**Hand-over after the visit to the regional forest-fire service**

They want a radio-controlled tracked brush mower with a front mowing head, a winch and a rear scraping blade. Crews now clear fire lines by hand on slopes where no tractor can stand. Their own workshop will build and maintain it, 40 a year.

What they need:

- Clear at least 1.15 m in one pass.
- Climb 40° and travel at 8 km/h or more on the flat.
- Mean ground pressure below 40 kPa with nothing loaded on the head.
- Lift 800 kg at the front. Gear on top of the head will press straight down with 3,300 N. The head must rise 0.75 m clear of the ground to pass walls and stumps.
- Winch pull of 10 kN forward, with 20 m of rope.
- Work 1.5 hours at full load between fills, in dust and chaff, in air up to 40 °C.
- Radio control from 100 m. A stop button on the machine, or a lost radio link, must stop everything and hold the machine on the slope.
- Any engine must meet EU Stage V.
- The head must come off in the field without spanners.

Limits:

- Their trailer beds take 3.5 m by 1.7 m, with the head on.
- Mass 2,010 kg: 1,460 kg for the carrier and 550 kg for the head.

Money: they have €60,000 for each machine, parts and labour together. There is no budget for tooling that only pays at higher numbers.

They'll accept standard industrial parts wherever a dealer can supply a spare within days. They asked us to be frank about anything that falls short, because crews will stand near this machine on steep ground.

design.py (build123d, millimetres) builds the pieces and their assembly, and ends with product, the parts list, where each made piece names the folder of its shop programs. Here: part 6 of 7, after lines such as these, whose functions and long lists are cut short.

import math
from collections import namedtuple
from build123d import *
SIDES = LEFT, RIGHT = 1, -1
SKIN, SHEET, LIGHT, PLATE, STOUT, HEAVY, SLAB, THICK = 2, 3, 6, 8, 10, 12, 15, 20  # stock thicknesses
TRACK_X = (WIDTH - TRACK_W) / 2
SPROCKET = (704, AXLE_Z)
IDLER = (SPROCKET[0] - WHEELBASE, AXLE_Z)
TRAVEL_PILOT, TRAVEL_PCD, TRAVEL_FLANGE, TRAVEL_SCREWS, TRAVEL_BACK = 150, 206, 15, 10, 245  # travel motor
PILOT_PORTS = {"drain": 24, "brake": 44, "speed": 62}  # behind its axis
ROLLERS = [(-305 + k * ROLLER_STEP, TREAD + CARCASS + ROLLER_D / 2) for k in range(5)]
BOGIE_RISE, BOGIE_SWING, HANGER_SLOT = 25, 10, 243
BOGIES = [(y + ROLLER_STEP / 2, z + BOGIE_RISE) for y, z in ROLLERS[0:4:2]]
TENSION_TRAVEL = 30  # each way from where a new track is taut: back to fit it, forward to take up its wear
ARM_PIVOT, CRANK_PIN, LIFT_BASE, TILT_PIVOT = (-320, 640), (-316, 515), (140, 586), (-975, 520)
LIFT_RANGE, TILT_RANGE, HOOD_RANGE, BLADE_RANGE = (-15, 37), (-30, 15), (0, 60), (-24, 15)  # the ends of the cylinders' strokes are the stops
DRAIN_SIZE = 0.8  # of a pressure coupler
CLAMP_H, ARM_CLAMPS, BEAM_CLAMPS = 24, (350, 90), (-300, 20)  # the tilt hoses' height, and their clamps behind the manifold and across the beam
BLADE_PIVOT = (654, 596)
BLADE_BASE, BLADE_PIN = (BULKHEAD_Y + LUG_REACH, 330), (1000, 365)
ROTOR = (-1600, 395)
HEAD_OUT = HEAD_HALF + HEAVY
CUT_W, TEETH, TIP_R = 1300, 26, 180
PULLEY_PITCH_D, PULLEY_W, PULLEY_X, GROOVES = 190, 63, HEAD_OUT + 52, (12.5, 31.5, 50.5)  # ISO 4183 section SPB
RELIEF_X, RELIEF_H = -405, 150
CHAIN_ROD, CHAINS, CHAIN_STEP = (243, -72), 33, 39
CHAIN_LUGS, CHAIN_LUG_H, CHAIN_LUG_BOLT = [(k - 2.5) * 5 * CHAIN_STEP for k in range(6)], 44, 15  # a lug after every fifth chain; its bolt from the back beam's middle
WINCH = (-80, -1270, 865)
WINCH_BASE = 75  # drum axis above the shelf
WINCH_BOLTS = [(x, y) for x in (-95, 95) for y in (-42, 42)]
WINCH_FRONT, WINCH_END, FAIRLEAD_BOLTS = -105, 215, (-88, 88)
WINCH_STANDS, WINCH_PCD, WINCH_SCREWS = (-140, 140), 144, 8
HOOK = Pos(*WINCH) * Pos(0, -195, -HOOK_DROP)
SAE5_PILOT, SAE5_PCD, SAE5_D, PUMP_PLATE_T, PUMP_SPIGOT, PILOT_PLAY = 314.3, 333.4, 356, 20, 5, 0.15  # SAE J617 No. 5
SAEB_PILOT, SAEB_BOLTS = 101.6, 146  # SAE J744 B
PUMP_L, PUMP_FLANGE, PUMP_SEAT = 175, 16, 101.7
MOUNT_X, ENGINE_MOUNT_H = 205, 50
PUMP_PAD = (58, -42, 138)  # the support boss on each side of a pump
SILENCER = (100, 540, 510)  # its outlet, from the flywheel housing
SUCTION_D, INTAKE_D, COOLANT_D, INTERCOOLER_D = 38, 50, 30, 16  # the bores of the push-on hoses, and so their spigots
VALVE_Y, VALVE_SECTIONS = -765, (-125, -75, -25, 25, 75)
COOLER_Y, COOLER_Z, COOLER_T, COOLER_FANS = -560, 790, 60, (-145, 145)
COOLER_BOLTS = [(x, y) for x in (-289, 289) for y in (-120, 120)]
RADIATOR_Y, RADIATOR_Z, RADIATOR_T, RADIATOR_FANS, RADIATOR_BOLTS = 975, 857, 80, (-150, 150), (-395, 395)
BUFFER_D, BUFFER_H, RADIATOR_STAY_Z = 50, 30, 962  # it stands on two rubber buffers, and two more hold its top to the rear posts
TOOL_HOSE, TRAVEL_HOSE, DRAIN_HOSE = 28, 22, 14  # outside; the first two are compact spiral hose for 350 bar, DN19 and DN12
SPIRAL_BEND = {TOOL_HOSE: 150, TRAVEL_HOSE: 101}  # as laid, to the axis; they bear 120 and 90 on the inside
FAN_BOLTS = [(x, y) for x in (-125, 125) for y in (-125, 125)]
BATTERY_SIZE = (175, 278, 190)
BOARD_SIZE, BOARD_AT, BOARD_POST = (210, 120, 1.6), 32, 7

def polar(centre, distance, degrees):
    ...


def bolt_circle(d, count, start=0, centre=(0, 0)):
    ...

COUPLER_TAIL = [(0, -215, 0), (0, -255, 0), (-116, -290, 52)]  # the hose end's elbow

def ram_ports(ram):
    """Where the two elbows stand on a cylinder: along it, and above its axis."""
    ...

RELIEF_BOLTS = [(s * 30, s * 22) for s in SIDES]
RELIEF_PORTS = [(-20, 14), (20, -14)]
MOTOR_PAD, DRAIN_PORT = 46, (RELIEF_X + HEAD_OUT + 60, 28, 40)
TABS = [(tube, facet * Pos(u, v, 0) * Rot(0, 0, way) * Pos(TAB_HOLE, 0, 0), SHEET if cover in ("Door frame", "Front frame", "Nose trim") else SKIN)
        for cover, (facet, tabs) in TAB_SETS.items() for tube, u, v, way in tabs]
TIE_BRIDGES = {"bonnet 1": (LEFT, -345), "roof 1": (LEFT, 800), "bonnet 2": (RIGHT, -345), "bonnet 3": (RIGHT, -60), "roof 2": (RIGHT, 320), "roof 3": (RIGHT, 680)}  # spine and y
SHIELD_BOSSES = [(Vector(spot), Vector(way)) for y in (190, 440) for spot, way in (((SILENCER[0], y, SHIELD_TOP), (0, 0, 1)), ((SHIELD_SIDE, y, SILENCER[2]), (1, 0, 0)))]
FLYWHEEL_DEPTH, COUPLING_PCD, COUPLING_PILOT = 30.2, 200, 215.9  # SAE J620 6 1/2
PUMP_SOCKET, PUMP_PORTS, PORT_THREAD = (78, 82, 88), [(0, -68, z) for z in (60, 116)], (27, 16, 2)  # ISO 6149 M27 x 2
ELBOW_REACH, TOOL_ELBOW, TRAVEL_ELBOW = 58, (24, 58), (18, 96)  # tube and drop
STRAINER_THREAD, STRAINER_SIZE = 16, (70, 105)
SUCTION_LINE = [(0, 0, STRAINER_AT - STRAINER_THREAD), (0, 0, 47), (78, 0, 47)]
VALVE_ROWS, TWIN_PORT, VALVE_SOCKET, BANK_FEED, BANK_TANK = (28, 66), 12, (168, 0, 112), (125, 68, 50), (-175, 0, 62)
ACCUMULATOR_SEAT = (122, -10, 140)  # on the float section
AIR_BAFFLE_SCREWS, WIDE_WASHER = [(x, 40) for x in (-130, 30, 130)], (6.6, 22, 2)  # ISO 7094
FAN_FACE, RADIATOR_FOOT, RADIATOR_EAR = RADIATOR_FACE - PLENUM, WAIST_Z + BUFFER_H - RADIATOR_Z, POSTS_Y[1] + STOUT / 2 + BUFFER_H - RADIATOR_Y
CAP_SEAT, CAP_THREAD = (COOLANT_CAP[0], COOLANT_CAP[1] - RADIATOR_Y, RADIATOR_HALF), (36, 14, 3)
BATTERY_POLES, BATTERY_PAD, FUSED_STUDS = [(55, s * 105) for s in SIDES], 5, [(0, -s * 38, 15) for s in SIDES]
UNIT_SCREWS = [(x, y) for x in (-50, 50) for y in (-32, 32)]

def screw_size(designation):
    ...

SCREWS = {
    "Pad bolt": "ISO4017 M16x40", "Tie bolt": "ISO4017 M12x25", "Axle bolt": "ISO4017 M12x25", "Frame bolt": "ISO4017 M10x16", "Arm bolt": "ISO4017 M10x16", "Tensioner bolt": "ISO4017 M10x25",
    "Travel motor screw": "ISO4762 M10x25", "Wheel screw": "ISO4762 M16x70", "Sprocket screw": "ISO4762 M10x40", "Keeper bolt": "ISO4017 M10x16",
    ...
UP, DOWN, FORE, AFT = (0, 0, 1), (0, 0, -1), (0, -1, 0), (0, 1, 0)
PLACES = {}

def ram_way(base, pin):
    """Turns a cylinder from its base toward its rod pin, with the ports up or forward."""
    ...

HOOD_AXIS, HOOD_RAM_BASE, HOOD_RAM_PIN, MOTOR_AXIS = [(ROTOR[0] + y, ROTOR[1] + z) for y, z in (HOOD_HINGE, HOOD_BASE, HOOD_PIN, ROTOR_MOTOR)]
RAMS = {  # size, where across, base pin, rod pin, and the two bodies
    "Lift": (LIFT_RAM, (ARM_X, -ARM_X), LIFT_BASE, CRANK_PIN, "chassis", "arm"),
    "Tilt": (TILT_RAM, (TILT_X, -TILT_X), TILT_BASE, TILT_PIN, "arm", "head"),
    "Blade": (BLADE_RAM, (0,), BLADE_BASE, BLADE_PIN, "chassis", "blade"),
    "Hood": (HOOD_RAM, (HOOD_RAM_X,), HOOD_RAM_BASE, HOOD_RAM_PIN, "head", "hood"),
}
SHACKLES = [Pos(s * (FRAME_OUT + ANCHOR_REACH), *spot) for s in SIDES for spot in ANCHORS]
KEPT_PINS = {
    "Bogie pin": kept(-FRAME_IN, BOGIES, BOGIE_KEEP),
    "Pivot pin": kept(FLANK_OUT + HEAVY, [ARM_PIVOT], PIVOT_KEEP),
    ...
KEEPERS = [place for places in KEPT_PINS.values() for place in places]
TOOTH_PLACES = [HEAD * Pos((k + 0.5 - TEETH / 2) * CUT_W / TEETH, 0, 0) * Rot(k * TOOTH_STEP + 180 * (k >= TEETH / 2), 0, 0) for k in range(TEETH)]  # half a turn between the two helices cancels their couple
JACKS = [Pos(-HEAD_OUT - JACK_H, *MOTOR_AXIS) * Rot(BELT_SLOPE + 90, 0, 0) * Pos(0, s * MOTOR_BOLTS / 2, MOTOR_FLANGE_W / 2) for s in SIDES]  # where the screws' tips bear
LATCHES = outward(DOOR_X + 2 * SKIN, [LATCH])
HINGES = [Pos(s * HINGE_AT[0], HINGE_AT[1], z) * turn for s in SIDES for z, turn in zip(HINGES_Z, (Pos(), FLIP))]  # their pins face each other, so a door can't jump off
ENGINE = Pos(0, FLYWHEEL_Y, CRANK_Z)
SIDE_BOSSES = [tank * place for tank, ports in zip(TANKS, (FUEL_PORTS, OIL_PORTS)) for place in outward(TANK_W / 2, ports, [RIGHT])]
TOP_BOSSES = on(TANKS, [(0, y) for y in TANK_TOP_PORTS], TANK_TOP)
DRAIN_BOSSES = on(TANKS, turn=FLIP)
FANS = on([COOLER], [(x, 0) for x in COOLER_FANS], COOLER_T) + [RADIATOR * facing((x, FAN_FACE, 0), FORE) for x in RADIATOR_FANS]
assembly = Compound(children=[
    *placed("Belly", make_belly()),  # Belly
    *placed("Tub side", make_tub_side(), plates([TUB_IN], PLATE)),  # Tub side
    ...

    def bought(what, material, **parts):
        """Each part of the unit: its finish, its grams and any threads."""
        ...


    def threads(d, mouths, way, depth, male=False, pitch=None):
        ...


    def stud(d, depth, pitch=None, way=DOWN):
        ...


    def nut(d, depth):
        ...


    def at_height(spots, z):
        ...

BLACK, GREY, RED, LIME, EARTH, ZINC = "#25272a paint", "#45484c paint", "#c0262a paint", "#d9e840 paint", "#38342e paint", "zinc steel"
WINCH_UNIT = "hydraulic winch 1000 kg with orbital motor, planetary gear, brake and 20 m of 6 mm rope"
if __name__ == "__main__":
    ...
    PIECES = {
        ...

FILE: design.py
        **bought("flat-face hydraulic bulkhead coupler DN19 with elbow hose end", "steel", Tool_coupler=(ZINC, 1900, stud(30, 45, 1.5, AFT)), Tool_coupler_nut=(ZINC, 58, nut(30, 10))),
        **bought("flat-face hydraulic bulkhead coupler DN12 with elbow hose end", "steel", Drain_coupler=(ZINC, 1000, stud(24, 36, 1.5, AFT)), Drain_coupler_nut=(ZINC, 27, nut(24, 8))),
        **bought("flat-face hydraulic bulkhead coupler DN6 with hose end", "steel", Service_coupler=(ZINC, 450, stud(16, 30, 1.5, AFT)), Service_coupler_nut=(ZINC, 10, nut(16, 6))),
        **bought(WINCH_UNIT, "steel", Winch_drum=("steel", 2700), Winch_rope=("steel", 2800)),
        **bought(WINCH_UNIT, "aluminium",
                 Winch=("aluminium", 13000, threads(10, at_height(WINCH_BOLTS, -WINCH_BASE), UP, 22), threads(6, [(WINCH_END, *p) for p in bolt_circle(WINCH_PCD, WINCH_SCREWS)], (-1, 0, 0), 14))),
        **{name: {"bought": f"hose clamp DIN 3015-1, {d} mm, on a weld plate", "material": "steel", "finish": "black plastic", "grams": grams}
           for name, d, grams in (("Hose clamp", 25, 110), ("Tool hose clamp", TOOL_HOSE, 120), ("Travel hose clamp", TRAVEL_HOSE, 100), ("Drain hose clamp", DRAIN_HOSE, 80))},
        **bought("swivel elbow hose end DN19, M27 x 2, 350 bar", "steel", Tool_elbow=(ZINC, 380, stud(PORT_THREAD[0], PORT_THREAD[1] - 1, PORT_THREAD[2], UP))),
        **bought("long swivel elbow hose end DN12, M27 x 2, 350 bar", "steel", Travel_elbow=(ZINC, 330, stud(PORT_THREAD[0], PORT_THREAD[1] - 1, PORT_THREAD[2], UP))),
        **bought("four-roller winch fairlead", "steel", Fairlead=(ZINC, 2800)),
        **bought("eye hook with safety catch, 2 t", "steel", Hook=("#e0a01c paint", 1300)),
        **bought("carbide tip 50 x 20 x 10", "tungsten carbide", Carbide_tip=("dark grey steel", 130)),
        **bought("cogged V-belt XPB 1250, 16.3 x 13", "rubber", Belt=("black rubber", 230)),
        **bought("three links of 8 mm long-link chain", "steel", Chain=(ZINC, 140)),
        **bought("axial-piston hydraulic motor 32 cc, 320 bar, with overhung-load bearing", "cast iron", Rotor_motor_shaft=("steel", 1600, threads(12, [(0, 0, PULLEY_W - 1)], DOWN, 26)),
                 Rotor_motor=(BLACK, 19000, threads(10, [(RELIEF_X + HEAD_OUT + x, y, MOTOR_PAD) for x, y in RELIEF_BOLTS], DOWN, 24))),
        **bought("cross-port relief and flushing valve block, 320 bar", "steel", Relief_block=(ZINC, 6500)),
        **bought("ribbed tube plug for 34 x 2.5 to 3.5", "LDPE", Tube_plug=("black plastic", 7)),
        **bought("weld-on bullet hinge 12 x 60", "steel", Hinge_pin_half=(BLACK, 30), Hinge_socket_half=(BLACK, 22)),
        **bought("quarter-turn wing latch M22", "zinc", Latch_body=("black plastic", 90, stud(22, 10.8, 1.5)), Latch_handle=("chrome", 80), Latch_nut=(ZINC, 10, nut(22, 5)), Latch_cam=(ZINC, 28)),
        **bought("LED work lamp 12 V 24 W, IP67, M12 socket in its M16 stud", "aluminium", Work_lamp=(BLACK, 320, stud(16, 14, 1.5))),
        **bought("amber LED beacon 12 V 6 W, IP67, M12 socket in its M16 stud", "PC", Beacon=("#d9741c plastic", 60, stud(16, 14, 1.5))),
        **bought("puck aerial 2.4 GHz, IP67, hollow stud M16", "ASA", Aerial=("black plastic", 60, stud(16, 14, 1.5))),
        **bought("panel nut M16 x 1.5", "steel", Stud_nut=(ZINC, 10, nut(16, 6))),
        **bought("IP69K vehicle emergency stop, 22 mm, twist release, two NC contacts, Deutsch socket", "pa6", Stop_button=("red plastic", 28, stud(22, 13, 1.5)), Stop_button_nut=("grey plastic", 4, nut(22, 6)), Stop_contacts=("grey plastic", 28)),
        **bought("three-cylinder turbo diesel engine 1.5 L, 44 kW, Stage V, with starter motor, 120 A alternator, water-cooled intercooler with its own pump, particulate filter and CAN terminator", "cast iron",
                 Flywheel=("steel", 36000, threads(8, at_height(bolt_circle(COUPLING_PCD, 6), -FLYWHEEL_DEPTH), DOWN, 20)),
                 Engine=("#8b9096 paint", 130000, threads(10, [(x, 0, z) for x, z in bolt_circle(SAE5_PCD, 8, 22.5)], AFT, 24), threads(8, [Vector(SILENCER) + Vector(p) for p in bolt_circle(84, 2)], FORE, 18),
                         *[threads(8, [mouth], -way, 16) for mouth, way in SHIELD_BOSSES])),
        **bought("captive rubber engine mount 75 x 50 M12 with snubbers at 3 mm, stud and tapped hole", "rubber", Engine_mount=("black rubber", 450, stud(12, 20), threads(12, [(0, 0, ENGINE_MOUNT_H)], DOWN, 18))),
        **bought("flat flywheel coupling SAE 6 1/2 with polyamide disc and crowned SAE B spline hub, 400 Nm", "steel", Coupling=("steel", 3000)),
        **bought("closed-circuit axial-piston pump section 40 cc, 320 bar, SAE B, with stroke limiter, through drive, through charge and case galleries, 12 V proportional control", "cast iron", Pump_shaft=("steel", 3100),
                 Piston_pump=(GREY, 15000, threads(12, at_height(bolt_circle(SAEB_BOLTS, 2), PUMP_L), DOWN, PUMP_FLANGE), threads(PORT_THREAD[0], PUMP_PORTS, AFT, PORT_THREAD[1], pitch=PORT_THREAD[2]),
                              *[threads(12, [(s * PUMP_PAD[0], *PUMP_PAD[1:])], (-s, 0, 0), 22) for s in SIDES])),
        **bought("tandem gear pump 11 + 16 cc, 250 bar, common inlet, SAE B flange and 13-tooth spline", "aluminium", Gear_pump=(GREY, 6500), Gear_pump_shaft=("steel", 950)),
        **bought("exhaust flange gasket, two-bolt, 45 mm", "stainless steel", Exhaust_gasket=("stainless steel", 30)),
        **bought("exhaust lagging tape 50 x 2, two layers, with steel ties", "glass cloth", Tailpipe_wrap=("#b9ab8c cloth", 220)),
        **bought("dry air cleaner with cyclone pre-cleaner", "PP", Air_cleaner=("black plastic", 3200)),
        **bought("weld-on filler neck 50 with sealed bayonet cap", "steel", Filler_neck=(BLACK, 210), Filler_cap=("black plastic", 90)),
        **bought("hose union M22 x 1.5 with ED seal", "steel", Hose_union=(ZINC, 105, stud(22, 14, 1.5))),
        **bought("tank breather M22 x 1.5 with filter and roll-over valve", "PA6", Tank_breather=("black plastic", 45, stud(22, 14, 1.5))),

        **bought("weld-in tube elbow 38 x 3 with hose tail and M38 x 1.5 end", "steel", Suction_elbow=(BLACK, 370, threads(SUCTION_D, SUCTION_LINE[:1], UP, STRAINER_THREAD, True, 1.5))),
        **bought("screw-on suction strainer 125 micron, 90 L/min, M38 x 1.5", "stainless steel", Suction_strainer=("stainless steel", 260, nut(SUCTION_D, STRAINER_THREAD))),
        **bought("magnetic drain plug DIN 908 M22 x 1.5 with ED seal", "steel", Drain_plug=(ZINC, 55, stud(22, 14, 1.5))),
        **bought("reed level sender 470 mm with NTC thermometer, M22 x 1.5 with ED seal", "stainless steel", Level_sender=("stainless steel", 350, stud(22, 14, 1.5))),
        **bought("five-section open-centre solenoid valve bank 12 V, 25 L/min, 240 bar, with relief valves, throttles, and load-holding and float valves for the lift", "steel",
                 Valve_bank=("steel", 16500, threads(18, [ACCUMULATOR_SEAT], DOWN, 16, pitch=1.5))),
        **bought("diaphragm accumulator 0.5 L, 250 bar, precharged to 40 bar, M18 x 1.5", "steel", Float_accumulator=(BLACK, 2000, stud(18, 14, 1.5))),
        **bought("block of two 3/2 solenoid valves 12 V 0.6 A, 50 bar, open to their drain when dead", "aluminium", Pilot_valve=("aluminium", 1700)),
        **bought("horn 12 V 24 W", "steel", Horn=(BLACK, 220, stud(6, 8))),
        **bought("air-oil cooler 600 x 300 x 60, 26 bar, with two inlets and 1.5 bar bypass valve", "aluminium",
                 Oil_cooler=("aluminium", 10500, threads(8, at_height(COOLER_BOLTS, 0), UP, 18), threads(6, [(f + x, y, COOLER_T) for f in COOLER_FANS for x, y in FAN_BOLTS], DOWN, 16),
                             threads(6, [(x, 150, z) for x, z in AIR_BAFFLE_SCREWS], FORE, 14))),
        **bought("spin-on hydraulic oil filter 10 micron, 90 L/min, 50 bar, with 1.5 bar bypass valve", "aluminium", Oil_filter=("white paint", 2100, threads(8, [(0, y, 0) for y in (-30, 30)], (-1, 0, 0), 18))),
        **bought("two-circuit radiator 730 x 284 x 80 for engine and intercooler, with wide straight fins, fan plenum and expansion tank", "aluminium",
                 Radiator=("aluminium", 16500, threads(6, [(f + x, FAN_FACE, z) for f in RADIATOR_FANS for x, z in FAN_BOLTS], AFT, 16), threads(CAP_THREAD[0], [CAP_SEAT], DOWN, 30, pitch=CAP_THREAD[2]))),
        **bought("coolant pressure cap M36 x 3, 1.2 bar", "PA6", Coolant_cap=("black plastic", 70, stud(*CAP_THREAD))),
        **bought("rubber buffer mount 50 x 30 M10, stud and tapped hole", "rubber", Radiator_buffer=("black rubber", 140, stud(10, 15), threads(10, [(0, 0, BUFFER_H)], DOWN, 12))),
        **bought("reversible axial fan 255 mm with brushless motor and PWM input for speed and direction, 12 V 300 W", "PA6-GF30", Radiator_fan_shroud=("black plastic", 1800), Radiator_fan_wheel=("black plastic", 400)),
        **bought("reversible axial fan 255 mm with motor, 12 V 120 W", "PA6-GF30", Fan_shroud=("black plastic", 1400), Fan_wheel=("black plastic", 400)),
        **bought("lead-acid starter battery 12 V 70 Ah with M8 studs", "PP", Battery=("black plastic", 19000, threads(8, at_height(BATTERY_POLES[1:], BATTERY_SIZE[2] + 8), UP, 18, True))),
        **bought("twin battery terminal fuse, 250 A and 100 A, with M8 studs", "copper", Battery_fuse=("black plastic", 120)),
        **bought("5 inch CAN touch display 12 V, IP65", "PC", Display=("black plastic", 450, threads(5, at_height(UNIT_SCREWS, 0), UP, 10))),
        **bought("radio receiver 2.4 GHz, 150 m, 12 V, IP65, with CAN terminator and two safety stop contacts, PL d", "PA6", Receiver=("yellow plastic", 650, threads(5, at_height(UNIT_SCREWS, 0), UP, 10))),
        **bought("CAN fuse and relay box 12 V 100 A, IP66", "PA6", Fuse_box=("black plastic", 600, threads(5, at_height(UNIT_SCREWS, 0), UP, 10))),
        **bought("battery isolator switch 12 V 250 A", "PA6", Isolator=("red plastic", 260)),
        **bought("hexagon standoff M3 x 7, male and female", "brass", Board_post=("brass", 1.4, stud(3, 5), threads(3, [(0, 0, BOARD_POST)], DOWN, 5.5))),
        **bought("O-ring 268 x 2.5, EPDM", "rubber EPDM", Controller_gasket=("black rubber", 5)),
        **bought("cable gland M20 x 1.5 with four-wire seal, nylon, IP68", "PA6", Supply_gland=("black plastic", 10, stud(20, 10, 1.5))),
        **bought("cable gland M20 x 1.5 with multi-wire seal, nylon, IP68", "PA6", Cable_gland=("black plastic", 10, stud(20, 10, 1.5))),
        **bought("cable gland M20 x 1.5 with six-hole seal, nylon, IP68", "PA6", Bus_gland=("black plastic", 10, stud(20, 10, 1.5))),
    }
    PIECES["Tank boss"]["threads"] = threads(22, [(0, 0, 14)], DOWN, 14 + SHEET, pitch=1.5)
    PIECES["Linch ring"]["flexible"] = True

    def every(*names):
        return [f"{name}-{k + 1}" for name in names for k in range(len(PLACES[name]))]

    def share(k, of, *names):
        """The k-th of so many equal shares of each piece's copies."""
        return [copy for name in names for copy in every(name)[len(PLACES[name]) * k // of:len(PLACES[name]) * (k + 1) // of]]

    def some(name, *numbers):
        return [f"{name}-{n}" for n in numbers]

    def place_of(copy):
        name, number = copy.rsplit("-", 1)
        return PLACES[name][int(number) - 1]

    def keeper_of(pin):
        return share(every(*KEPT_PINS).index(pin), len(KEEPERS), "Keeper", "Keeper bolt")

    def with_keepers(pins):
        return [copy for pin in pins for copy in (pin, *keeper_of(pin))]

    def bogie_rollers(b):
        return [5 * (b // 2) + 2 * (b % 2) + e for e in (0, 1)]

    # What moves

    HANDS, X, MINUS_X = ("left", "right"), (1, 0, 0), (-1, 0, 0)
    BODIES, JOINTS, LOOPS, COUPLES, STOPS = {"chassis": []}, [], [], [], []

    def joint(name, parent, body, copies, at, axis, span=None, kind="hinge", **more):
        BODIES[body] = copies
        JOINTS.append({"name": name, "type": kind, "on": parent, "moves": body, "at": at, "axis": axis, **({"range": span} if span else {}), **more})

    joint("lift", "chassis", "arm",
          every("Arm plate", "Arm bolt", "Arm top strip", "Arm bottom strip", "Arm front strip", "Arm beam", "Tool manifold", "Service manifold", "Manifold post", "Hose fin", "Hose clamp", "Tool coupler", "Tool coupler nut", "Drain coupler", "Drain coupler nut", "Service coupler", "Service coupler nut")
          + share(1, 2, "Pivot boss", "Pivot bush") + some("Ram lug", 3, 4, 5, 6) + share(0, 3, "Ram pin", "Ram circlip") + with_keepers(every("Arm pin")), (0, *ARM_PIVOT), MINUS_X, LIFT_RANGE)
    joint("tilt", "arm", "head",
          every("Mount plate left", "Mount plate right", "Mount boss", "Mount bush", "Mount tube", "Lock pin", "Linch pin", "Linch ring", "Winch stand", "Winch shelf", "Winch", "Winch bolt", "Fairlead", "Fairlead bolt", "Winch cowl", "Winch end plate", "Cowl screw",
                "Shell", "Head side left", "Head side right", "Top beam", "Back beam", "Hitch plate", "Ram shelf", "Ram post", "Bearing bumper", "Accessory pad", "Accessory bolt", "Counter knife", "Knife bolt", "Skid plate", "Skid sole",
                "Skid bolt", "Bearing housing", "Housing screw", "Slot filler", "Rotor bearing outer", "Locating ring", "Drum seal", "Shaft seal", "Closed cap", "Open cap", "Cap bolt", "Belt", "Rotor motor", "Rotor motor bolt", "Relief block", "Relief screw", "Guard front band",
                "Guard rear band", "Guard lid", "Guard post", "Guard bolt", "Chain rod", "Chain", "Chain spacer", "Chain rod bolt", "Chain lug", "Chain lug bolt", "Upright", "Upright bolt", "Strut", "Strut spacer", "Strut bolt", "Strut foot bolt", "Push bar", "Push bar flange",
                "Push bar bolt", "Push bar nut", "Hitch peg", "Hitch stop", "Jack lug", "Jack screw", "Jack nut", "Motor washer")
          + some("Ram lug", 7, 8, 9, 10) + share(1, 3, "Ram pin", "Ram circlip") + share(0, 2, "Hood ram pin", "Hood circlip") + with_keepers(every("Hood pin")), (0, *TILT_PIVOT), MINUS_X, TILT_RANGE)
    joint("rotor", "head", "rotor",
          every("Rotor tube", "Idle stub", "Drive stub", "Tooth holder", "Depth limiter", "Balance weight", "Tooth", "Carbide tip", "Tooth screw", "Rotor bearing inner", "Drum sleeve", "Seal sleeve", "Rotor pulley", "Rotor key")
          + some("End washer", 1, 2) + some("Shaft end bolt", 1, 2), (0, *ROTOR), X)
    joint("rotor motor", "head", "rotor motor shaft", every("Rotor motor shaft", "Motor pulley", "Motor key") + ["End washer-3", "Shaft end bolt-3"], (-HEAD_OUT, *MOTOR_AXIS), X)
    COUPLES.append({"follows": "rotor motor", "drive": "rotor", "between": ["Motor pulley-1", "Rotor pulley-1"], "belt": "Belt-2"})
    joint("hood", "head", "hood", every("Hood plate", "Hood tube", "Hood boss", "Hood bush", "Hood rib", "Hood lever", "Hood lip", "Lip screw") + share(1, 2, "Hood ram pin", "Hood circlip"), (0, *HOOD_AXIS), X, HOOD_RANGE)
    joint("rear lift", "chassis", "blade", every("Blade", "Blade edge", "Edge bolt", "Blade bracket", "Blade rib", "Blade tube", "Blade arm", "Blade bolt") + ["Ram pin-6", "Ram circlip-6"] + with_keepers(every("Blade pin")), (0, *BLADE_PIVOT), X, BLADE_RANGE)
    joint("hook", "head", "hook", every("Hook"), (HOOK * Pos(0, 0, 18)).position, UP, kind="ball", slack=True)
    joint("winch", "head", "winch drum", every("Winch drum", "Winch rope"), WINCH, X)
    joint("crankshaft", "chassis", "crankshaft", every("Flywheel", "Coupling", "Coupling screw", "Pump shaft", "Gear pump shaft"), ENGINE.position, FORE)
    FAN_UNITS = list(zip(every("Fan shroud", "Radiator fan shroud"), every("Fan wheel", "Radiator fan wheel")))
    for k, (fan, (shroud, wheel)) in enumerate(zip(FANS, FAN_UNITS), 1):
        joint(f"fan {k}", "chassis", f"fan wheel {k}", [wheel], fan.position, Plane(fan).z_dir)
    for name, (ram, xs, base, pin, parent, link) in RAMS.items():
        out = math.dist(base, pin) - ram.closed
        for k, x in enumerate(xs, 1):
            label = f"{name.lower()} cylinder {k}"
            joint(f"{label} swing", parent, f"{label} barrel", [f"{name} cylinder barrel-{k}"], (x, *base), X)
            joint(f"{label} stroke", f"{label} barrel", f"{label} rod", [f"{name} cylinder rod-{k}"], (x, *pin), Plane(ram_way(base, pin)).y_dir, (-out, ram.stroke - out), "slide")
            LOOPS.append({"between": [f"{label} rod", link], "at": (x, *pin), "axis": X})
    for k, (hand, s) in enumerate(zip(HANDS, SIDES)):
        x, n = s * TRACK_X, k + 1
        joint(f"{hand} sprocket", "chassis", f"{hand} sprocket", share(k, 2, "Travel motor shaft", "Sprocket", "Sprocket hub", "Sprocket screw", "Wheel screw", "Hub cap"), (x, *SPROCKET), X)
        joint(f"{hand} tension", "chassis", f"{hand} yoke", share(k, 2, "Yoke plate", "Yoke pin", "Yoke bridge", "Idler axle", "Idler bearing inner", "Idler spacer", "Tensioner ram"), (x, *IDLER), FORE, (-TENSION_TRAVEL, TENSION_TRAVEL), "slide")
        joint(f"{hand} idler", f"{hand} yoke", f"{hand} idler", share(k, 2, "Idler hub", "Idler disc", "Idler bearing outer", "Idler seal"), (x, *IDLER), X)
        COUPLES.append({"follows": f"{hand} idler", "drive": f"{hand} sprocket", "between": [f"Idler disc-{3 * k + 1}", f"Sprocket-{n}"], "belt": f"Track-{n}"})
        for b, end in enumerate(("front", "rear")):
            bogie, number = f"{hand} {end} bogie", 2 * k + b
            axles = [copy for r in bogie_rollers(number) for copy in share(r, 10, "Roller axle", "Roller bearing inner", "Roller spacer")]
            joint(bogie, "chassis", bogie, share(number, 4, "Bogie plate", "Bogie boss", "Bogie bush") + share(number, 5, "Axle bolt", "Axle washer") + axles, (x, *BOGIES[b]), X, (-BOGIE_SWING, BOGIE_SWING), holds_by="load")  # the ground rocks it
            STOPS += [{"joint": bogie, "at": e * BOGIE_SWING, "between": [f"Bogie plate-{2 * number + 1}", f"Guide bar-{8 * k + 2 * b + 5}"]} for e in SIDES]
        for r, carrier in enumerate([f"{hand} front bogie"] * 2 + [f"{hand} rear bogie"] * 2 + ["chassis"]):
            joint(f"{hand} roller {r + 1}", carrier, f"{hand} roller {r + 1}", share(5 * k + r, 10, "Roller", "Roller bearing outer", "Roller seal"), (x, *ROLLERS[r]), X)
        for a, end in enumerate(("front", "rear")):
            joint(f"{hand} {end} shackle", "chassis", f"{hand} {end} shackle", share(2 * k + a, 4, "Shackle", "Shackle pin"), SHACKLES[2 * k + a].position, AFT, slack=True)
        joint(f"{hand} door", "chassis", f"{hand} door", share(k, 2, "Door", "Hinge socket half", "Latch plate", "Latch body", "Latch nut"), HINGES[2 * k].position, (0, 0, s), (0, 164), after={f"{hand} latch": 90}, holds_by="hand")
        joint(f"{hand} latch", f"{hand} door", f"{hand} latch", share(k, 2, "Latch handle", "Latch cam"), LATCHES[k].position, X, (0, 90), holds_by=[f"Latch handle-{n}", f"Latch body-{n}"])

    def drive(name, fixed, moving, rated, peak, speed, brake=True):
        return {"joint": name, "by": [fixed, moving], "rated": rated, "peak": peak, "speed": speed, "brake": brake}

    # Cylinders are rated at 160 bar net and peak at 200, on their lever in mid-range; throttles set their speeds.
    # The arm's 800 kg takes 140 bar as drawn and 170 at full height, and 125 bar at most in the tilt cylinders.
    # In float, one coil opens two seat valves behind the lift's load-holding valve: the piston sides lie on the accumulator and the rod sides on the tank. The skids then follow
    # the ground; 3 degrees move 0.04 L. Jogging the lift sets the accumulator's pressure, and so how much of the head's weight the tracks take.
    # The drives share 44 kW: as the engine's speed droops, or oil or coolant run hot, the controller swings back the travel pumps and then the rotor's.
    DRIVES = [
        *[drive(f"{hand} sprocket", f"Travel motor-{n}", f"Travel motor shaft-{n}", 1400, 1850, 924) for n, hand in enumerate(HANDS, 1)],  # 400 cc at 240 and 320 bar; 10 km/h at half displacement, from pumps limited to 15 cc
        # 25 bar of charge pressure push the idler out. Behind the check valve it stands fast up to the accumulator's 120 bar, 23.5 kN; full torque in reverse brings 21.5 kN.
        *[drive(f"{hand} tension", f"Tensioner-{n}", f"Tensioner ram-{n}", 4900, 23500, 10) for n, hand in enumerate(HANDS, 1)],
        drive("lift", "Lift cylinder barrel-1", "Lift cylinder rod-1", 11600, 14600, 12),
        drive("tilt", "Tilt cylinder barrel-1", "Tilt cylinder rod-1", 7800, 9800, 18),  # pulling
        drive("hood", "Hood cylinder barrel-1", "Hood cylinder rod-1", 430, 510, 30),  # pulling, at 100 and 120 bar: its section has its own relief valves
        drive("rear lift", "Blade cylinder barrel-1", "Blade cylinder rod-1", 8000, 10000, 13),
        drive("rotor", "Rotor motor-1", "Rotor motor shaft-1", 120, 150, 15000, False),  # 84 L/min into 32 cc, at 255 and 320 bar; three belts at 1:1 carry 39 kW
        drive("winch", "Winch-1", "Winch drum-1", 350, 420, 140),  # 10 kN and 5 m/min on the first layer
        drive("crankshaft", "Engine-1", "Flywheel-1", 190, 200, 13200, False),
        *[drive(f"fan {n}", *FAN_UNITS[n - 1], 0.3, 0.5, 18000, False) for n in (1, 2)],  # 0.6 m3/s in all: the oil sheds 11 kW at about 45 K over the air
        *[drive(f"fan {n}", *FAN_UNITS[n - 1], 0.57, 0.8, 25200, False) for n in (3, 4)],  # 0.9 m3/s at about 250 Pa: 37 kW at 60 K over the air, for about 28 from the engine and 6 from its intercooler
    ]

    # Order of assembly, with the joins that each step makes. Welds are MAG fillets, TIG on thin sheet.

    JOINS = []

    def put(copies, way=UP, travel=60, **joined):
        """One step. weld=, press= and so on name what all its copies are joined to, or one partner for each."""
        copies = [copies] if isinstance(copies, str) else copies
        for kind, partners in joined.items():
            partners = [partners] if isinstance(partners, str) else partners
            pairs = zip(copies, partners) if len(copies) == len(partners) else [(c, p) for c in copies for p in partners]
            JOINS.extend([c, p, kind] for c, p in pairs)
        return [{"put": copies, "from": way, "travel": travel}]

    def axial(copies, travel=60, way=UP, **joined):
        """Each copy comes along a direction of its own; those that come the same way share a step."""
        put(copies, **joined)
        ways = {}
        for copy in copies:
            place = place_of(copy)
            ways.setdefault(tuple(round(v, 4) + 0.0 for v in (place * Pos(*way)).position - place.position), []).append(copy)
        return [step for direction, same in ways.items() for step in put(same, direction, travel)]

    def tighten(copies):
        return axial(copies, screw_size(SCREWS[copies[0].rsplit("-", 1)[0]])[2] + 2)

    def from_above(steps, outward=0, aft=0):
        """For pieces deep in the frame: each is lowered beside its place, and moved over."""
        aside = lambda copy: [(math.copysign(1, place_of(copy).position.X) * outward, aft, 0)] * bool(outward or aft)
        return [{"put": [copy], "path": [Vector(step["from"]) * step["travel"], *aside(copy), (0, 0, 800)]} for step in steps for copy in step["put"]]

    def group(name, steps, way=UP, travel=100):
        return [{"group": name, "steps": steps}, *put(f"@{name}", way, travel)]

    def pin_in(pins):
        return axial(pins, 190) + axial([keeper_of(pin)[0] for pin in pins], 20) + tighten([bolt for pin in pins for bolt in keeper_of(pin)[1:]])

    def clip_in(name, clip, *numbers):
        return axial(some(name, *numbers), 70) + axial(some(clip, *numbers), 10, DOWN, snap=some(name, *numbers))

    def cylinder(name, n):
        return [f"{name} cylinder barrel-{n}", f"{name} cylinder rod-{n}"]

    def chassis_steps():
        steps = put("Belly-1") + put(every("Bulkhead", "Floor rib"), weld="Belly-1") + put(some("Ram lug", 1, 2), AFT, weld="Bulkhead-1")
        for k, s in enumerate(SIDES):
            tub, deck, cheek, wall = share(k, 2, "Tub side", "Deck", "Cheek", "Pocket wall")
            steps += put(tub, (s, 0, 0), weld=every("Belly", "Bulkhead", "Floor rib")) + put(share(k, 2, "Engine shelf"), UP, 260, weld=tub) + put(deck, weld=tub) + put(cheek, weld=deck) + put(wall, weld=[deck, cheek], travel=220)
        steps += group("nose", put("Nose plate-1", weld=every("Cheek", "Belly")) + axial(share(2, 3, "Cage nut"), 250, DOWN, weld="Nose plate-1"), FORE)
        steps += put("Tail plate-1", AFT, weld=every("Deck")) + put("Cross rail-1", weld=every("Deck")) + put("Loom rail-1", weld="Deck-1")
        for k, s in enumerate(SIDES):
            flank = f"Flank {HANDS[k]}-1"
            steps += group(f"{HANDS[k]} flank", put(flank, weld=[*share(k, 2, "Deck", "Pocket wall"), "Tail plate-1"]) + axial(share(k, 3, "Cage nut"), 80, DOWN, weld=flank), (s, 0, 0))
            steps += put(f"Ear-{k + 1}", (s, 0, 0), weld=flank) + put(f"Pivot boss-{k + 1}", (s, 0, 0), 90, weld=flank)
        steps += put(every("Deck nut"), DOWN, 20, weld=[f"Deck-{1 + (nut.position.X < 0)}" for nut in PLACES["Deck nut"]]) + put(every("Radiator nut"), FORE, 200, weld="Tail plate-1")
        for k in range(4):
            steps += group(f"hose bracket {k + 1}", put(f"Hose bracket-{k + 1}", weld="Belly-1") + axial(share(k, 5, "Travel hose clamp"), weld=f"Hose bracket-{k + 1}"), UP, 150)
        steps += group("hose bracket 5", put("Hose bracket-5", weld="Tub side-1") + axial([*every("Tool hose clamp"), "Drain hose clamp-1"], weld="Hose bracket-5"), MINUS_X)
        steps += axial(share(4, 5, "Travel hose clamp"), weld="Tub side-1") + axial(some("Drain hose clamp", 2, 3), weld="Tub side-2") + put(every("Earth stud"), weld=["Bulkhead-1", "Deck-1"])
        steps += axial(every("Bulkhead grommet"), 30, DOWN, snap="Bulkhead-1")
        return steps + axial(every("Hose grommet"), 20, DOWN, snap=every("Cheek")) + bush_steps(0) + bush_steps(1)

    def bush_steps(k):
        inner, outer = share(k, 4, "Pivot bush")
        return axial([inner], 40, DOWN, press=f"Pivot boss-{k + 1}") + axial([outer], 40, press=f"Pivot boss-{k + 1}")

    def wheel_steps(name, k):
        """A roller or idler: axle in, filled with grease, then a bearing, a sleeve and a seal pressed in from each end."""
        count = len(PLACES[f"{name} axle"])
        wheel, axle = share(k, count, "Idler hub" if name == "Idler" else name, f"{name} axle")
        steps = put(wheel)
        if name == "Idler":
            steps += [step for disc, way in zip(share(k, 2, "Idler disc"), (UP, UP, DOWN)) for step in axial([disc], 80, way, weld=wheel)]
        steps += axial([axle], 150)
        for inner, outer in zip(share(k, count, f"{name} bearing inner"), share(k, count, f"{name} bearing outer")):
            steps += axial([inner, outer], 45, press=[axle, wheel])
        return steps + axial(share(k, count, f"{name} spacer"), 30, press=axle) + axial(share(k, count, f"{name} seal"), 30, press=wheel)

    def axle_steps(k):
        return axial(share(k, 10, "Axle washer"), 15) + tighten(share(k, 10, "Axle bolt"))

    def track_steps(k):
        hand, out, inside = HANDS[k], (SIDES[k], 0, 0), (-SIDES[k], 0, 0)
        own = lambda *names: share(k, 2, *names)
        plate, guard, bridge = f"Track plate-{k + 1}", f"Track guard {hand}-1", f"Yoke bridge-{k + 1}"
        fittings = own("Guide bar", "Roller hanger")
        steps = put(plate) + put(own("Frame pad", "Motor pad"), inside, weld=plate) + put(fittings[::2], out, weld=plate)
        steps += group(f"{hand} guard", put(guard, weld=plate) + put(fittings[1::2], inside, 200, weld=guard) + put(own("Anchor eye"), out, weld=guard), out, 200)
        steps += put(own("Frame tie"), DOWN) + [step for shim in own("Tie shim") for step in put(shim, DOWN)] + tighten(own("Tie bolt"))
        yoke = put(bridge) + axial(own("Yoke plate"), weld=bridge) + group(f"{hand} idler", wheel_steps("Idler", k), FORE, 220) + put(own("Yoke pin"), UP, 70, press=own("Yoke plate"))
        steps += group(f"{hand} yoke", yoke, FORE, 260) + put(own("Tensioner", "Tensioner ram"), AFT, 1350) + [{"put": [shim], "path": [(0, 100, 0), (0, 0, -220)]} for shim in own("Tensioner shim")]
        steps += tighten(own("Tensioner bolt")) + put(own("Release valve")) + tighten(own("Frame bolt"))
        for b in (2 * k, 2 * k + 1):
            boss, (inner, outer) = f"Bogie boss-{b + 1}", share(b, 4, "Bogie plate")
            bogie = put(boss) + put(inner, inside, weld=boss) + put(outer, out, weld=boss) + axial(share(b, 4, "Bogie bush"), press=boss)
            for e, r in enumerate(bogie_rollers(b)):
                bogie += group(f"roller {r + 1}", wheel_steps("Roller", r), DOWN) + axle_steps(2 * b + e)
            steps += group(f"bogie {b + 1}", bogie, DOWN, 120) + pin_in([f"Bogie pin-{b + 1}"])
        steps += put(own("Travel motor", "Travel motor shaft"), out, 360) + tighten(own("Travel motor screw"))
        steps += [{"group": f"{hand} sprocket", "steps": put(own("Sprocket hub")) + put(own("Sprocket"), inside) + tighten(own("Sprocket screw"))}, {"put": [f"@{hand} sprocket"], "path": [Vector(out) * 60, (0, 40, 0), Vector(out) * 160]}]
        steps += tighten(own("Wheel screw")) + put(own("Hub cap"), out, press=own("Sprocket hub"))
        steps += group(f"roller {5 * k + 5}", wheel_steps("Roller", 5 * k + 4), (0, *polar((0, 0), 1, HANGER_SLOT)), 130) + axle_steps(8 + k)
        steps += put(own("Shackle"), out) + put(own("Shackle pin"), AFT, 80)
        return group(f"{hand} track frame", steps, out, 200) + from_above(tighten(own("Pad bolt")), -140) + [{"put": own("Track"), "in_place": "wound"}]

    def engine_steps():
        pack = put(every("Engine", "Flywheel")) + put("Coupling-1", FORE) + tighten(every("Coupling screw")) + put("Pump plate-1", FORE) + tighten(every("Pump plate screw"))
        cradle = put("Cradle back-1") + put(every("Cradle rail"), FORE, weld="Cradle back-1") + put(every("Cradle foot"), FORE, weld="Cradle back-1")
        JOINS.extend([foot, rail, "weld"] for foot, rail in zip(every("Cradle foot"), every("Cradle rail")))
        pack += group("cradle", cradle, FORE) + tighten(every("Cradle screw"))
        for k in range(3):
            pack += put(share(k, 3, "Piston pump", "Pump shaft"), FORE) + tighten(share(k, 4, "Pump screw"))
        pack += put(every("Gear pump", "Gear pump shaft"), FORE) + tighten(share(3, 4, "Pump screw")) + put(every("Tool elbow", "Travel elbow"), DOWN, 20)
        pack += put(share(0, 2, "Cradle washer"), DOWN, 80) + axial(share(1, 2, "Cradle washer"), 15) + tighten(every("Cradle bolt"))
        steps = put("Pilot valve-1", UP, 350) + tighten(every("Pilot valve screw")) + put(every("Engine mount"))
        steps += [{"group": "power pack", "steps": pack}, {"put": ["@power pack"], "path": [(0, 0, 220), (0, 14, 0), (0, 0, 400)]}]
        steps += from_above(tighten(some("Engine bolt", 1, 3))) + from_above(tighten(some("Engine bolt", 2, 4)), 20, -100)
        return steps + from_above(put("Heat shield-1", AFT, 530)) + tighten(every("Shield bolt"))

    def tank_steps(k):
        base, hoop, outer, neck = share(k, 2, "Tank base", "Tank hoop", "Tank outer wall", "Filler neck")
        inner = ("Tank inner wall-1", "Oil tank wall-1")[k]
        bosses = lambda places: [boss for boss in every("Tank boss") if place_of(boss) in places and place_of(boss).position.X * SIDES[k] > 0]
        steps = put(base) + put(hoop, weld=base) + put(inner, (-SIDES[k], 0, 0), weld=[base, hoop])
        if k:
            steps += put("Tank baffle-1", MINUS_X, 130, weld=[base, inner]) + put(every("Tank ring", "Cleaner bracket"), X, weld=inner) + put(every("Cleaner nut"), DOWN, 20, weld="Cleaner bracket-1")
        steps += put(outer, (SIDES[k], 0, 0), weld=[base, hoop]) + axial(bosses(SIDE_BOSSES), weld=inner) + axial(bosses(TOP_BOSSES), weld=hoop) + axial(bosses(DRAIN_BOSSES), weld=base) + axial([neck], weld=outer)
        steps += axial(share(k, 2, "Level sender", "Tank breather"), 490) + axial(share(k, 2, "Drain plug"), 20)
        if k:
            cover = put("Tank cover-1") + put("Suction elbow-1", X, weld="Tank cover-1") + put("Suction strainer-1", MINUS_X)
            steps += put("Tank gasket-1", X) + group("tank cover", cover, X, 140) + tighten(every("Tank cover bolt"))
        unions = some("Hose union", 3) if k else some("Hose union", 1, 2)
        return group(("fuel tank", "oil tank")[k], steps, UP, 750) + tighten(share(k, 4, "Deck bolt")) + from_above(axial(unions, 32), aft=(-340, -120)[k])

    def fan_steps(k):
        return axial(list(FAN_UNITS[k])) + tighten(share(k, 4, "Fan screw"))

    def service_steps():
        steps = put("Air cleaner-1") + from_above(tighten(every("Cleaner bolt")))
        steps += put("Valve tray-1", UP, 250) + tighten(share(2, 4, "Deck bolt")) + put("Valve bank-1", UP, 250) + from_above(tighten(every("Valve screw")), 40) + put(every("Horn", "Float accumulator"))
        cooler = put("Cooler bridge-1") + put("Oil cooler-1") + put(every("Oil filter"), DOWN, 150) + tighten(every("Cooler bolt")) + fan_steps(0) + fan_steps(1)
        steps += group("oil cooler", cooler + put("Air baffle-1", AFT) + put(every("Air baffle washer"), AFT) + tighten(every("Air baffle screw")), UP, 200)
        steps += from_above(tighten(some("Bridge bolt", 1, 3)), -15, -80) + from_above(tighten(some("Bridge bolt", 2, 4)), -15, 80)
        steps += put(share(0, 2, "Radiator buffer"))
        steps += group("radiator", put("Radiator-1") + fan_steps(2) + fan_steps(3) + put("Radiator seal-1", AFT, glue="Radiator-1")) + tighten(share(0, 2, "Radiator bolt"))
        tailpipe = put("Tailpipe flange-1") + put("Tailpipe-1", AFT, weld="Tailpipe flange-1") + [{"put": ["Tailpipe wrap-1"], "in_place": "wound"}]
        JOINS.append(["Tailpipe wrap-1", "Tailpipe-1", "tie"])
        steps += put("Exhaust gasket-1", AFT) + group("tailpipe", tailpipe, AFT) + tighten(every("Tailpipe bolt"))
        steps += put("Battery-1", UP, 250) + put("Battery fuse-1") + put("Battery fuse nut-1")
        steps += group("battery strap", put("Battery strap-1") + put("Isolator bracket-1", weld="Battery strap-1") + put("Battery pad-1", DOWN, 220, glue="Battery strap-1"), UP, 250)
        steps += tighten(share(7, 8, "Deck bolt")) + put("Isolator-1", MINUS_X, 90) + tighten(share(2, 3, "Controller screw"))
        panel = put("Electrics panel-1") + axial(every("Controller nut"), 10, press="Electrics panel-1") + put("Loom grommet-1", X, 20, snap="Electrics panel-1")
        panel += put(every("Display", "Receiver", "Fuse box", "Controller housing"), X, 90) + tighten(every("Unit screw")) + tighten(some("Controller screw", 1, 2, 3, 4))
        panel += axial(every("Board post")) + put("Controller board-1", X) + tighten(every("Board screw")) + axial(every("Supply gland", "Cable gland", "Bus gland"), 15)
        return steps + [{"group": "electrics", "steps": panel}, {"put": ["@electrics"], "path": [(25, 0, 5), (0, 0, 550)]}] + from_above(tighten(share(6, 8, "Deck bolt")), 60)

    def cage_steps():
        steps = put("Sill-1") + put("Spine-1", weld="Sill-1") + put(every("Roof rib"), MINUS_X, weld="Spine-1") + put("Spine-2", MINUS_X, weld=["Sill-1", *every("Roof rib")])
        for k, s in enumerate(SIDES):
            spine, hoop, ribs, posts = f"Spine-{k + 1}", f"Hoop {HANDS[k]}-1", share(k, 2, "Shoulder rib", "Wing rib"), share(k, 2, "Post")
            steps += axial(ribs, way=X, weld=spine) + put(hoop, (s, 0, 0), weld=["Sill-1", *ribs]) + put(posts, DOWN, weld=hoop) + put(share(k, 2, "Post foot"), DOWN, weld=posts) + put(share(k, 2, "Top lug"), weld=spine)
            tubes = {"spine": spine, "hoop": hoop, "front post": posts[0], "rear post": posts[1], "rear rib": ribs[2]}
            steps += axial(share(k, 2, "Tab"), 25, X, weld=[tubes[tube] for tube, place, t in TABS])
            steps += put(f"Radiator stay-{k + 1}", (-s, 0, 0), weld=posts[1])
        steps += put(every("Tie bridge"), DOWN, 20, weld=[f"Spine-{SIDES.index(side) + 1}" for side, y in TIE_BRIDGES.values()])
        steps += put(every("Panel stay"), MINUS_X, weld="Hoop left-1") + put(share(1, 2, "Radiator buffer"), AFT)
        steps += put(every("Tube plug"), AFT, 20, press=["Spine-1", "Hoop left-1", "Spine-2", "Hoop right-1"])
        return group("cage", steps, UP, 620) + tighten(every("Cage bolt")) + tighten(share(1, 2, "Radiator bolt")) + tighten(every("Stay screw"))

    def cover_steps():
        steps = put("Controller gasket-1", X) + put("Controller lid-1", X) + tighten(every("Lid screw"))
        steps += put("Roof cover-1") + put("Bonnet-1", (0, -1, 1), 150) + put(every("Nose panel"), FORE, 100) + put(every("Gusset cover"), UP, 100) + axial(["Middle cover left-1"])
        steps += group("intake cover", put("Middle cover right-1") + put("Intake guard-1", weld="Middle cover right-1"), UP, 170)
        for k, s in enumerate(SIDES):
            hand, out = HANDS[k], (s, 0, 0)
            own = lambda *names: share(k, 2, *names)
            for cover, unit, n in (("Wing cover", f"Work lamp-{k + 1}", k + 1), ("Rear shoulder cover", ("Beacon-1", "Aerial-1")[k], k + 3)):
                steps += group(f"{hand} {cover.lower()}", put(own(cover)) + axial([unit]) + axial([f"Stud nut-{n}"], 20, DOWN), Plane(place_of(unit)).z_dir)
            JOINS.append([f"Stud nut-{k + 1}", f"Work lamp-{k + 1}", "glue"])  # medium-strength thread locker
            frame, door = own("Door frame", "Door")
            steps += put(own("Nose trim"), out) + group(f"{hand} front frame", put(f"Front frame {hand}-1") + axial(own("Panel nut"), 10, press=f"Front frame {hand}-1"), out, 120)
            steps += put(f"Vent panel {hand}-1", out) + tighten(own("Panel screw"))
            hung = put(frame) + put(own("Door buffer"), out, glue=frame) + group(f"{hand} door", put(door) + put(own("Hinge socket half"), AFT, weld=door), out) + axial(own("Hinge pin half"), 30, DOWN, weld=frame)
            hung += put(own("Latch plate"), out) + put(own("Latch body", "Latch handle"), out) + put(own("Latch nut"), (-s, 0, 0)) + put(own("Latch cam"), (-s, 0, 0))
            steps += group(f"{hand} door frame", hung, out)
        gable = put("Gable-1") + put("Stop button-1", AFT, 100) + put("Stop button nut-1", FORE) + put("Stop contacts-1", FORE)
        return steps + put("Rear cover-1", AFT, 130) + group("gable", gable, AFT, 220) + tighten(every("Cover screw")) + axial(every("Filler cap", "Coolant cap"))

    def arm_steps():
        arm = put("Arm beam-1") + put(some("Ram lug", 3, 4, 5, 6), FORE, weld="Arm beam-1")
        for k, s in enumerate(SIDES):
            (inner, outer), boss, out = share(k, 2, "Arm plate"), f"Pivot boss-{k + 3}", (s, 0, 0)
            strips = share(k, 2, "Arm top strip", "Arm bottom strip", "Arm front strip")
            arm += put(inner, out, weld="Arm beam-1") + put([*strips, boss], out, weld=inner) + put(outer, out, weld=[*strips, boss])
        arm += put("Tool manifold-1", weld="Arm top strip-1") + put("Manifold post-1", X, weld=["Arm plate-2", "Tool manifold-1"]) + put("Hose fin-1", X, weld="Arm plate-2") + put("Service manifold-1", weld="Arm top strip-2")
        arm += put(every("Hose clamp"), weld=["Arm top strip-2"] * 2 + ["Arm beam-1"] * 2)
        arm += tighten(every("Arm bolt")) + bush_steps(2) + bush_steps(3) + axial(every("Tool coupler", "Drain coupler", "Service coupler"), 50, FORE) + axial(every("Tool coupler nut", "Drain coupler nut", "Service coupler nut"), 45, DOWN)
        steps = [step for n in (1, 2) for step in put(cylinder("Lift", n), Plane(ram_way(LIFT_BASE, CRANK_PIN)).y_dir, 100)] + pin_in(every("Base pin"))
        steps += group("arm", arm, (0, -1, 0.6), 900) + pin_in(every("Pivot pin")) + pin_in(some("Arm pin", 1, 2))
        mount = put("Mount tube-1") + put(every("Winch stand"), MINUS_X, 520, weld="Mount tube-1") + put(some("Ram lug", 7, 8, 9, 10), AFT, weld="Mount tube-1") + put("Winch shelf-1", weld=every("Winch stand"))
        for n, s in enumerate(SIDES, 1):
            plate = f"Mount plate {HANDS[n - 1]}-1"
            mount += put(plate, (s, 0, 0), weld="Mount tube-1") + axial([f"Mount boss-{n}"], weld=plate)
        mount += axial(every("Mount bush"), press=every("Mount boss")) + put(every("Winch", "Winch drum", "Winch rope"), UP, 140) + tighten(every("Winch bolt")) + put("Fairlead-1", FORE) + tighten(every("Fairlead bolt")) + put("Hook-1", FORE)
        mount += group("winch cowl", put("Winch end plate-1") + put("Winch cowl-1", MINUS_X, weld="Winch end plate-1"), X, 120) + tighten(every("Cowl screw"))
        steps += [step for n in (1, 2) for step in put(cylinder("Tilt", n), FORE, 80)] + clip_in("Ram pin", "Ram circlip", 1, 2)
        return steps + group("quick mount", mount, FORE, 150) + pin_in(some("Arm pin", 3, 4)) + clip_in("Ram pin", "Ram circlip", 3, 4)

    def blade_steps():
        blade = put("Blade-1") + put(every("Blade bracket", "Blade rib"), FORE, weld="Blade-1") + put("Blade tube-1", (0, -1, 4), weld=every("Blade", "Blade bracket", "Blade rib"))
        blade += axial(["Blade edge-1"]) + tighten(every("Edge bolt")) + put(every("Blade arm"), FORE, 150) + tighten(every("Blade bolt"))
        return group("blade", blade, AFT, 480) + pin_in(every("Blade pin")) + clip_in("Ram pin", "Ram circlip", 6)

    def rotor_steps():
        # The stubs are tacked between centres, and their seats ground after all welding. The drum is then spun with its teeth on, and the weights are welded where it asks for them.
        steps = put("Rotor tube-1") + axial(every("Idle stub", "Drive stub"), weld="Rotor tube-1") + axial(every("Tooth holder"), weld="Rotor tube-1") + axial(every("Depth limiter"), 100, FORE, weld="Rotor tube-1")
        for n in range(1, TEETH + 1):
            tooth = put(f"Tooth-{n}") + axial([f"Carbide tip-{n}"], 30, solder=f"Tooth-{n}")  # silver brazed by induction
            steps += group(f"tooth {n}", tooth, Plane(TOOTH_PLACES[n - 1]).z_dir)
        JOINS.extend([screw, tooth, "glue"] for screw, tooth in zip(every("Tooth screw", "Shaft end bolt"), every("Tooth", "Idle stub", "Drive stub", "Rotor motor shaft")))  # high-strength thread locker
        return steps + tighten(every("Tooth screw")) + axial(every("Balance weight"), 100, AFT, weld="Rotor tube-1") + axial(every("Drum sleeve"), 170, press=every("Idle stub", "Drive stub"))

    def head_steps():
        left, right, frame = "Head side left-1", "Head side right-1", every("Shell", "Top beam", "Back beam")
        steps = put("Shell-1") + put("Top beam-1", weld="Shell-1") + put("Back beam-1", AFT, weld="Shell-1") + put(every("Hitch plate"), (0, 1, 1), 200, weld=frame) + put(left, X, weld=frame) + put(right, MINUS_X, weld=frame)
        steps += put("Ram shelf-1", weld=[right, "Top beam-1"]) + put(every("Ram post"), weld="Ram shelf-1") + put("Bearing bumper-1", X, weld=left) + put("Accessory pad-1", weld="Top beam-1") + tighten(every("Accessory bolt"))
        steps += axial(every("Hitch peg"), weld=every("Hitch plate")) + put(every("Hitch stop"), AFT, 200, weld=every("Hitch plate")) + put(every("Jack lug"), MINUS_X, weld=right)
        steps += axial(every("Counter knife"), way=DOWN) + tighten(every("Knife bolt")) + group("rotor", rotor_steps(), DOWN, 400)
        curtain = put("Chain rod-1") + put("Chain spacer-1", MINUS_X, 100, weld="Chain rod-1")
        for n in range(1, CHAINS + 1):
            curtain += put(f"Chain-{n}", X, 2 * HEAD_OUT, linked="Chain rod-1") + put(f"Chain spacer-{n + 1}", X, 2 * HEAD_OUT)
            curtain += [step for lug, x in zip(every("Chain lug"), CHAIN_LUGS) if x == (n - CHAINS / 2) * CHAIN_STEP for step in put(lug, X, 2 * HEAD_OUT)]
        JOINS.append([f"Chain spacer-{CHAINS + 1}", "Chain rod-1", "weld"])
        steps += group("chain curtain", curtain, DOWN, 140) + tighten(every("Chain rod bolt")) + tighten(every("Chain lug bolt"))
        for k, s in enumerate(SIDES):
            housing, inner, outer, plate, sole = share(k, 2, "Bearing housing", "Rotor bearing inner", "Rotor bearing outer", "Skid plate", "Skid sole")
            steps += group(f"{HANDS[k]} housing", put(housing) + axial([f"Drum seal-{k + 1}"], 20, DOWN, press=housing), (s, 0, 0), 180)  # its nose is packed with grease
            steps += put(f"Slot filler-{k + 1}", DOWN, 130) + tighten(share(k, 2, "Housing screw")) + put("Locating ring-1", MINUS_X, 130) * (s == RIGHT)
            steps += put([inner, outer], (s, 0, 0), 130)
            JOINS.append([inner, ("Idle stub-1", "Drive stub-1")[k], "press"])
            steps += group(f"{HANDS[k]} skid", put(sole) + put(plate, weld=sole), (s, 0, 0)) + tighten(share(k, 2, "Skid bolt"))
        steps += put("End washer-1", X) + tighten(["Shaft end bolt-1"]) + put("Closed cap-1", X) + put("Seal sleeve-1", MINUS_X, 100)
        steps += group("open cap", put("Open cap-1") + put("Shaft seal-1", MINUS_X, press="Open cap-1"), MINUS_X) + tighten(every("Cap bolt"))
        for n, jack in enumerate(JACKS, 1):
            steps += group(f"jack {n}", put(f"Jack screw-{n}") + axial([f"Jack nut-{n}"], 60, DOWN), Plane(jack).z_dir, 50)
        steps += put(every("Rotor motor", "Rotor motor shaft"), MINUS_X, 340) + put(every("Motor washer"), MINUS_X) + tighten(every("Rotor motor bolt")) + put("Relief block-1") + tighten(every("Relief screw")) + put(every("Rotor key", "Motor key"), AFT, 20)
        steps += put(every("Rotor pulley", "Motor pulley"), MINUS_X, 80) + put(some("End washer", 2, 3), MINUS_X) + tighten(some("Shaft end bolt", 2, 3))
        steps += [{"put": every("Belt"), "in_place": "wound"}]  # the endless belts are laid in with the motor slid in, then tensioned
        guard = put("Guard lid-1") + put(every("Guard post"), X, weld="Guard lid-1") + put("Guard front band-1", X, weld="Guard lid-1") + put("Guard rear band-1", X, 150, weld=["Guard lid-1", "Guard front band-1"])
        steps += group("belt guard", guard, MINUS_X, 150) + tighten(every("Guard bolt"))
        hood = put("Hood tube-1") + axial(every("Hood boss"), weld="Hood tube-1") + put("Hood plate-1", weld="Hood tube-1") + put(every("Hood lever"), (0, 0.5, 1), weld="Hood plate-1")
        for n, s in enumerate(SIDES, 1):
            hood += put(f"Hood rib-{n}", (s, 0, 0), weld=["Hood plate-1", f"Hood boss-{n}"])
        JOINS.extend([["Hood lever-1", "Hood tube-1", "weld"], ["Hood lever-2", "Hood boss-2", "weld"]])
        steps += group("hood", hood + axial(every("Hood bush"), press=every("Hood boss")) + axial(["Hood lip-1"]) + tighten(every("Lip screw"))) + pin_in(every("Hood pin"))
        steps += put(cylinder("Hood", 1), Plane(ram_way(HOOD_RAM_BASE, HOOD_RAM_PIN)).z_dir) + clip_in("Hood ram pin", "Hood circlip", 1, 2)
        for k, s in enumerate(SIDES):
            own = lambda *names: share(k, 2, *names)
            strut = put(own("Strut")) + put(own("Strut spacer"), (-s, 0, 0), weld=own("Strut"))
            steps += put(own("Upright"), (s, 0, 0)) + tighten(own("Upright bolt")) + group(f"{HANDS[k]} strut", strut, (s, 0, 0)) + tighten(own("Strut foot bolt", "Strut bolt"))
        steps += group("push bar", put("Push bar-1") + put("Push bar flange-1", X, weld="Push bar-1") + put("Push bar flange-2", MINUS_X, weld="Push bar-1"), UP, 130) + tighten(every("Push bar bolt")) + axial(every("Push bar nut"), 25)
        hung = [{"group": "head", "steps": steps}, {"put": ["@head"], "path": [(0, 0, 38), (0, -450, 0)]}]
        JOINS.extend([ring, pin, "snap"] for ring, pin in zip(every("Linch ring"), every("Lock pin")))
        return hung + axial(every("Lock pin"), 70) + axial(every("Linch pin", "Linch ring"), 40, AFT)

    ORDER = [
        *chassis_steps(), *track_steps(0), *track_steps(1), *put(cylinder("Blade", 1), Plane(ram_way(BLADE_BASE, BLADE_PIN)).y_dir, 340), *clip_in("Ram pin", "Ram circlip", 5),
        *engine_steps(), *tank_steps(0), *tank_steps(1), *service_steps(), *cage_steps(), *cover_steps(), *arm_steps(), *blade_steps(), *head_steps(),
    ]


    # Hoses. The gear pump's first stage (23 L/min) feeds the valve bank, which returns to the tank through the cooler and a filter. Its second stage (33 L/min) goes through
    # the other filter into the three closed circuits as their charge (25 bar); what they spill and leak goes from the pumps' case through that cooler and filter too. The charge also feeds the tensioners
    # and two pilot valves: one frees the track brakes, the other shifts the speed

    def point(frame, *spot):
        return (frame * Pos(*spot)).position

    def port(copy, spot, way, by="fitting"):
        """An end on a copy, from its place and direction in the piece."""
        frame = place_of(copy)
        return {"on": copy, "by": by, "at": point(frame, spot), "out": point(frame, way) - frame.position}

    def ram_port(name, n, side, way):
        return port(f"{name} cylinder barrel-{n}", Vector(0, *ram_ports(RAMS[name][0])[side]) + Vector(way) * 10, way)

    def valve_port(section, side, twin=0):
        return port("Valve bank-1", (VALVE_SECTIONS[section] + twin * TWIN_PORT, 68, VALVE_ROWS[side]), AFT)

    def pilot_port(n, use, upward=False):
        s, x = SIDES[n - 1], PILOT_PORTS[use]
        return port(f"Travel motor-{n}", (x, 20 * s, -TRAVEL_BACK - 16), (0, s, 0)) if upward else port(f"Travel motor-{n}", (x, 0, -TRAVEL_BACK - 30), DOWN)

    def elbow(copy, size):
        return port(copy, (ELBOW_REACH, 0, -size[1]), X)

    def clamp(copy):
        return {"by": copy, "at": place_of(copy).position, "along": Plane(place_of(copy)).y_dir}

    def union(n):
        return port(f"Hose union-{n}", (0, 0, 22), UP)

    def filter_port(n, s):
        return port(f"Oil filter-{n}", (-48, 68 * s, 0), (0, s, 0))

    def ahead(end, distance):
        return end["at"] + end["out"] * distance

    def later(end):
        return {**end, "after": "@quick mount"}

    def led(d, *corners):
        """The length of a way whose corners are rounded to the hose's bend radius, and the middle of each bend."""
        corners, radius, length, middles = [Vector(c) for c in corners], SPIRAL_BEND.get(d, 3.6 * d), 0, []
        for before, corner, after in zip(corners, corners[1:], corners[2:]):
            a, b = (before - corner).normalized(), (after - corner).normalized()
            turn = math.pi - math.radians(a.get_angle(b))
            length += radius * (turn - 2 * math.tan(turn / 2))
            middles.append(corner + (a + b).normalized() * radius * (1 / math.cos(turn / 2) - 1))
        return [math.ceil(length + sum((b - a).length for a, b in zip(corners, corners[1:])) + 0.5), *middles]

    def hose(name, d, first, last, *way, slack=0, kind="hydraulic hose", after="@electrics", cover=None):
        """The way is corners and the names of clamps; the slack goes into its last stretch."""
        holds, run, corners = {step: clamp(step) for step in way if isinstance(step, str)}, ["first"], [first["at"]]
        for step in way:
            if isinstance(step, str):
                run, corners = [*run, *led(d, *corners, holds[step]["at"]), step], [holds[step]["at"]]
            else:
                corners.append(step)
        length, *via = led(d, *corners, last["at"])
        return {"name": name, "after": after, "ends": {"first": first, "last": last}, "holds": holds, "runs": [{"via": [*run, length + slack, *via, "last"], **({"cover": cover} if cover else {})}],
                "cables": [{"kind": f"black {kind}", "d": d, "from": "first", "to": "last"}]}

    def hose_set(name, lines, holds, trunk, after="@head"):
        """Hoses that run together in a spiral guard. A line is its diameter, then each end with its free length and the hold where it leaves the rest."""
        ends = {f"{line} {k}": leg for line, (d, *legs) in lines.items() for k, leg in enumerate(legs, 1)}
        return {"name": name, "after": after, "ends": {key: leg[0] for key, leg in ends.items()}, "holds": holds,
                "runs": [{"via": trunk, "cover": "spiral"}, *[[hold, *way, key] for key, (end, *way, hold) in ends.items()]],
                "cables": [{"kind": "black hydraulic hose", "d": d, "from": f"{line} 1", "to": f"{line} 2"} for line, (d, *legs) in lines.items()]}

    def arch(length, *points):
        points = [Vector(p) for p in points]
        return {"top": {"at": points[0], "along": points[1] - points[0]}, "foot": {"at": points[-1], "along": points[-1] - points[-2]}}, ["top", length, *points[1:-1], "foot"]

    def tilt_leg(k, side):
        ram = ram_port("Tilt", k + 1, side, (SIDES[k], 0, 0))
        return later(ram), (345, 450)[side], (BEAM_CLAMPS[1 - k] + 90, -1060, 865), ahead(ram, 90) + Vector(0, 0, 25), f"clamp {4 - k}"

    TOOL_LINES = {"feed": (TOOL_HOSE, "Tool coupler-1", 1), "return": (TOOL_HOSE, "Tool coupler-2", 1), "drain": (18, "Drain coupler-1", DRAIN_SIZE)}
    TAILS = [port(coupler, Vector(COUPLER_TAIL[2]) * size, (Vector(COUPLER_TAIL[2]) - Vector(COUPLER_TAIL[1])).normalized()) for d, coupler, size in TOOL_LINES.values()]
    MOTOR_PORTS = [port("Relief block-1", (*spot, RELIEF_H + 85), UP) for spot in RELIEF_PORTS] + [port("Rotor motor-1", DRAIN_PORT, UP)]
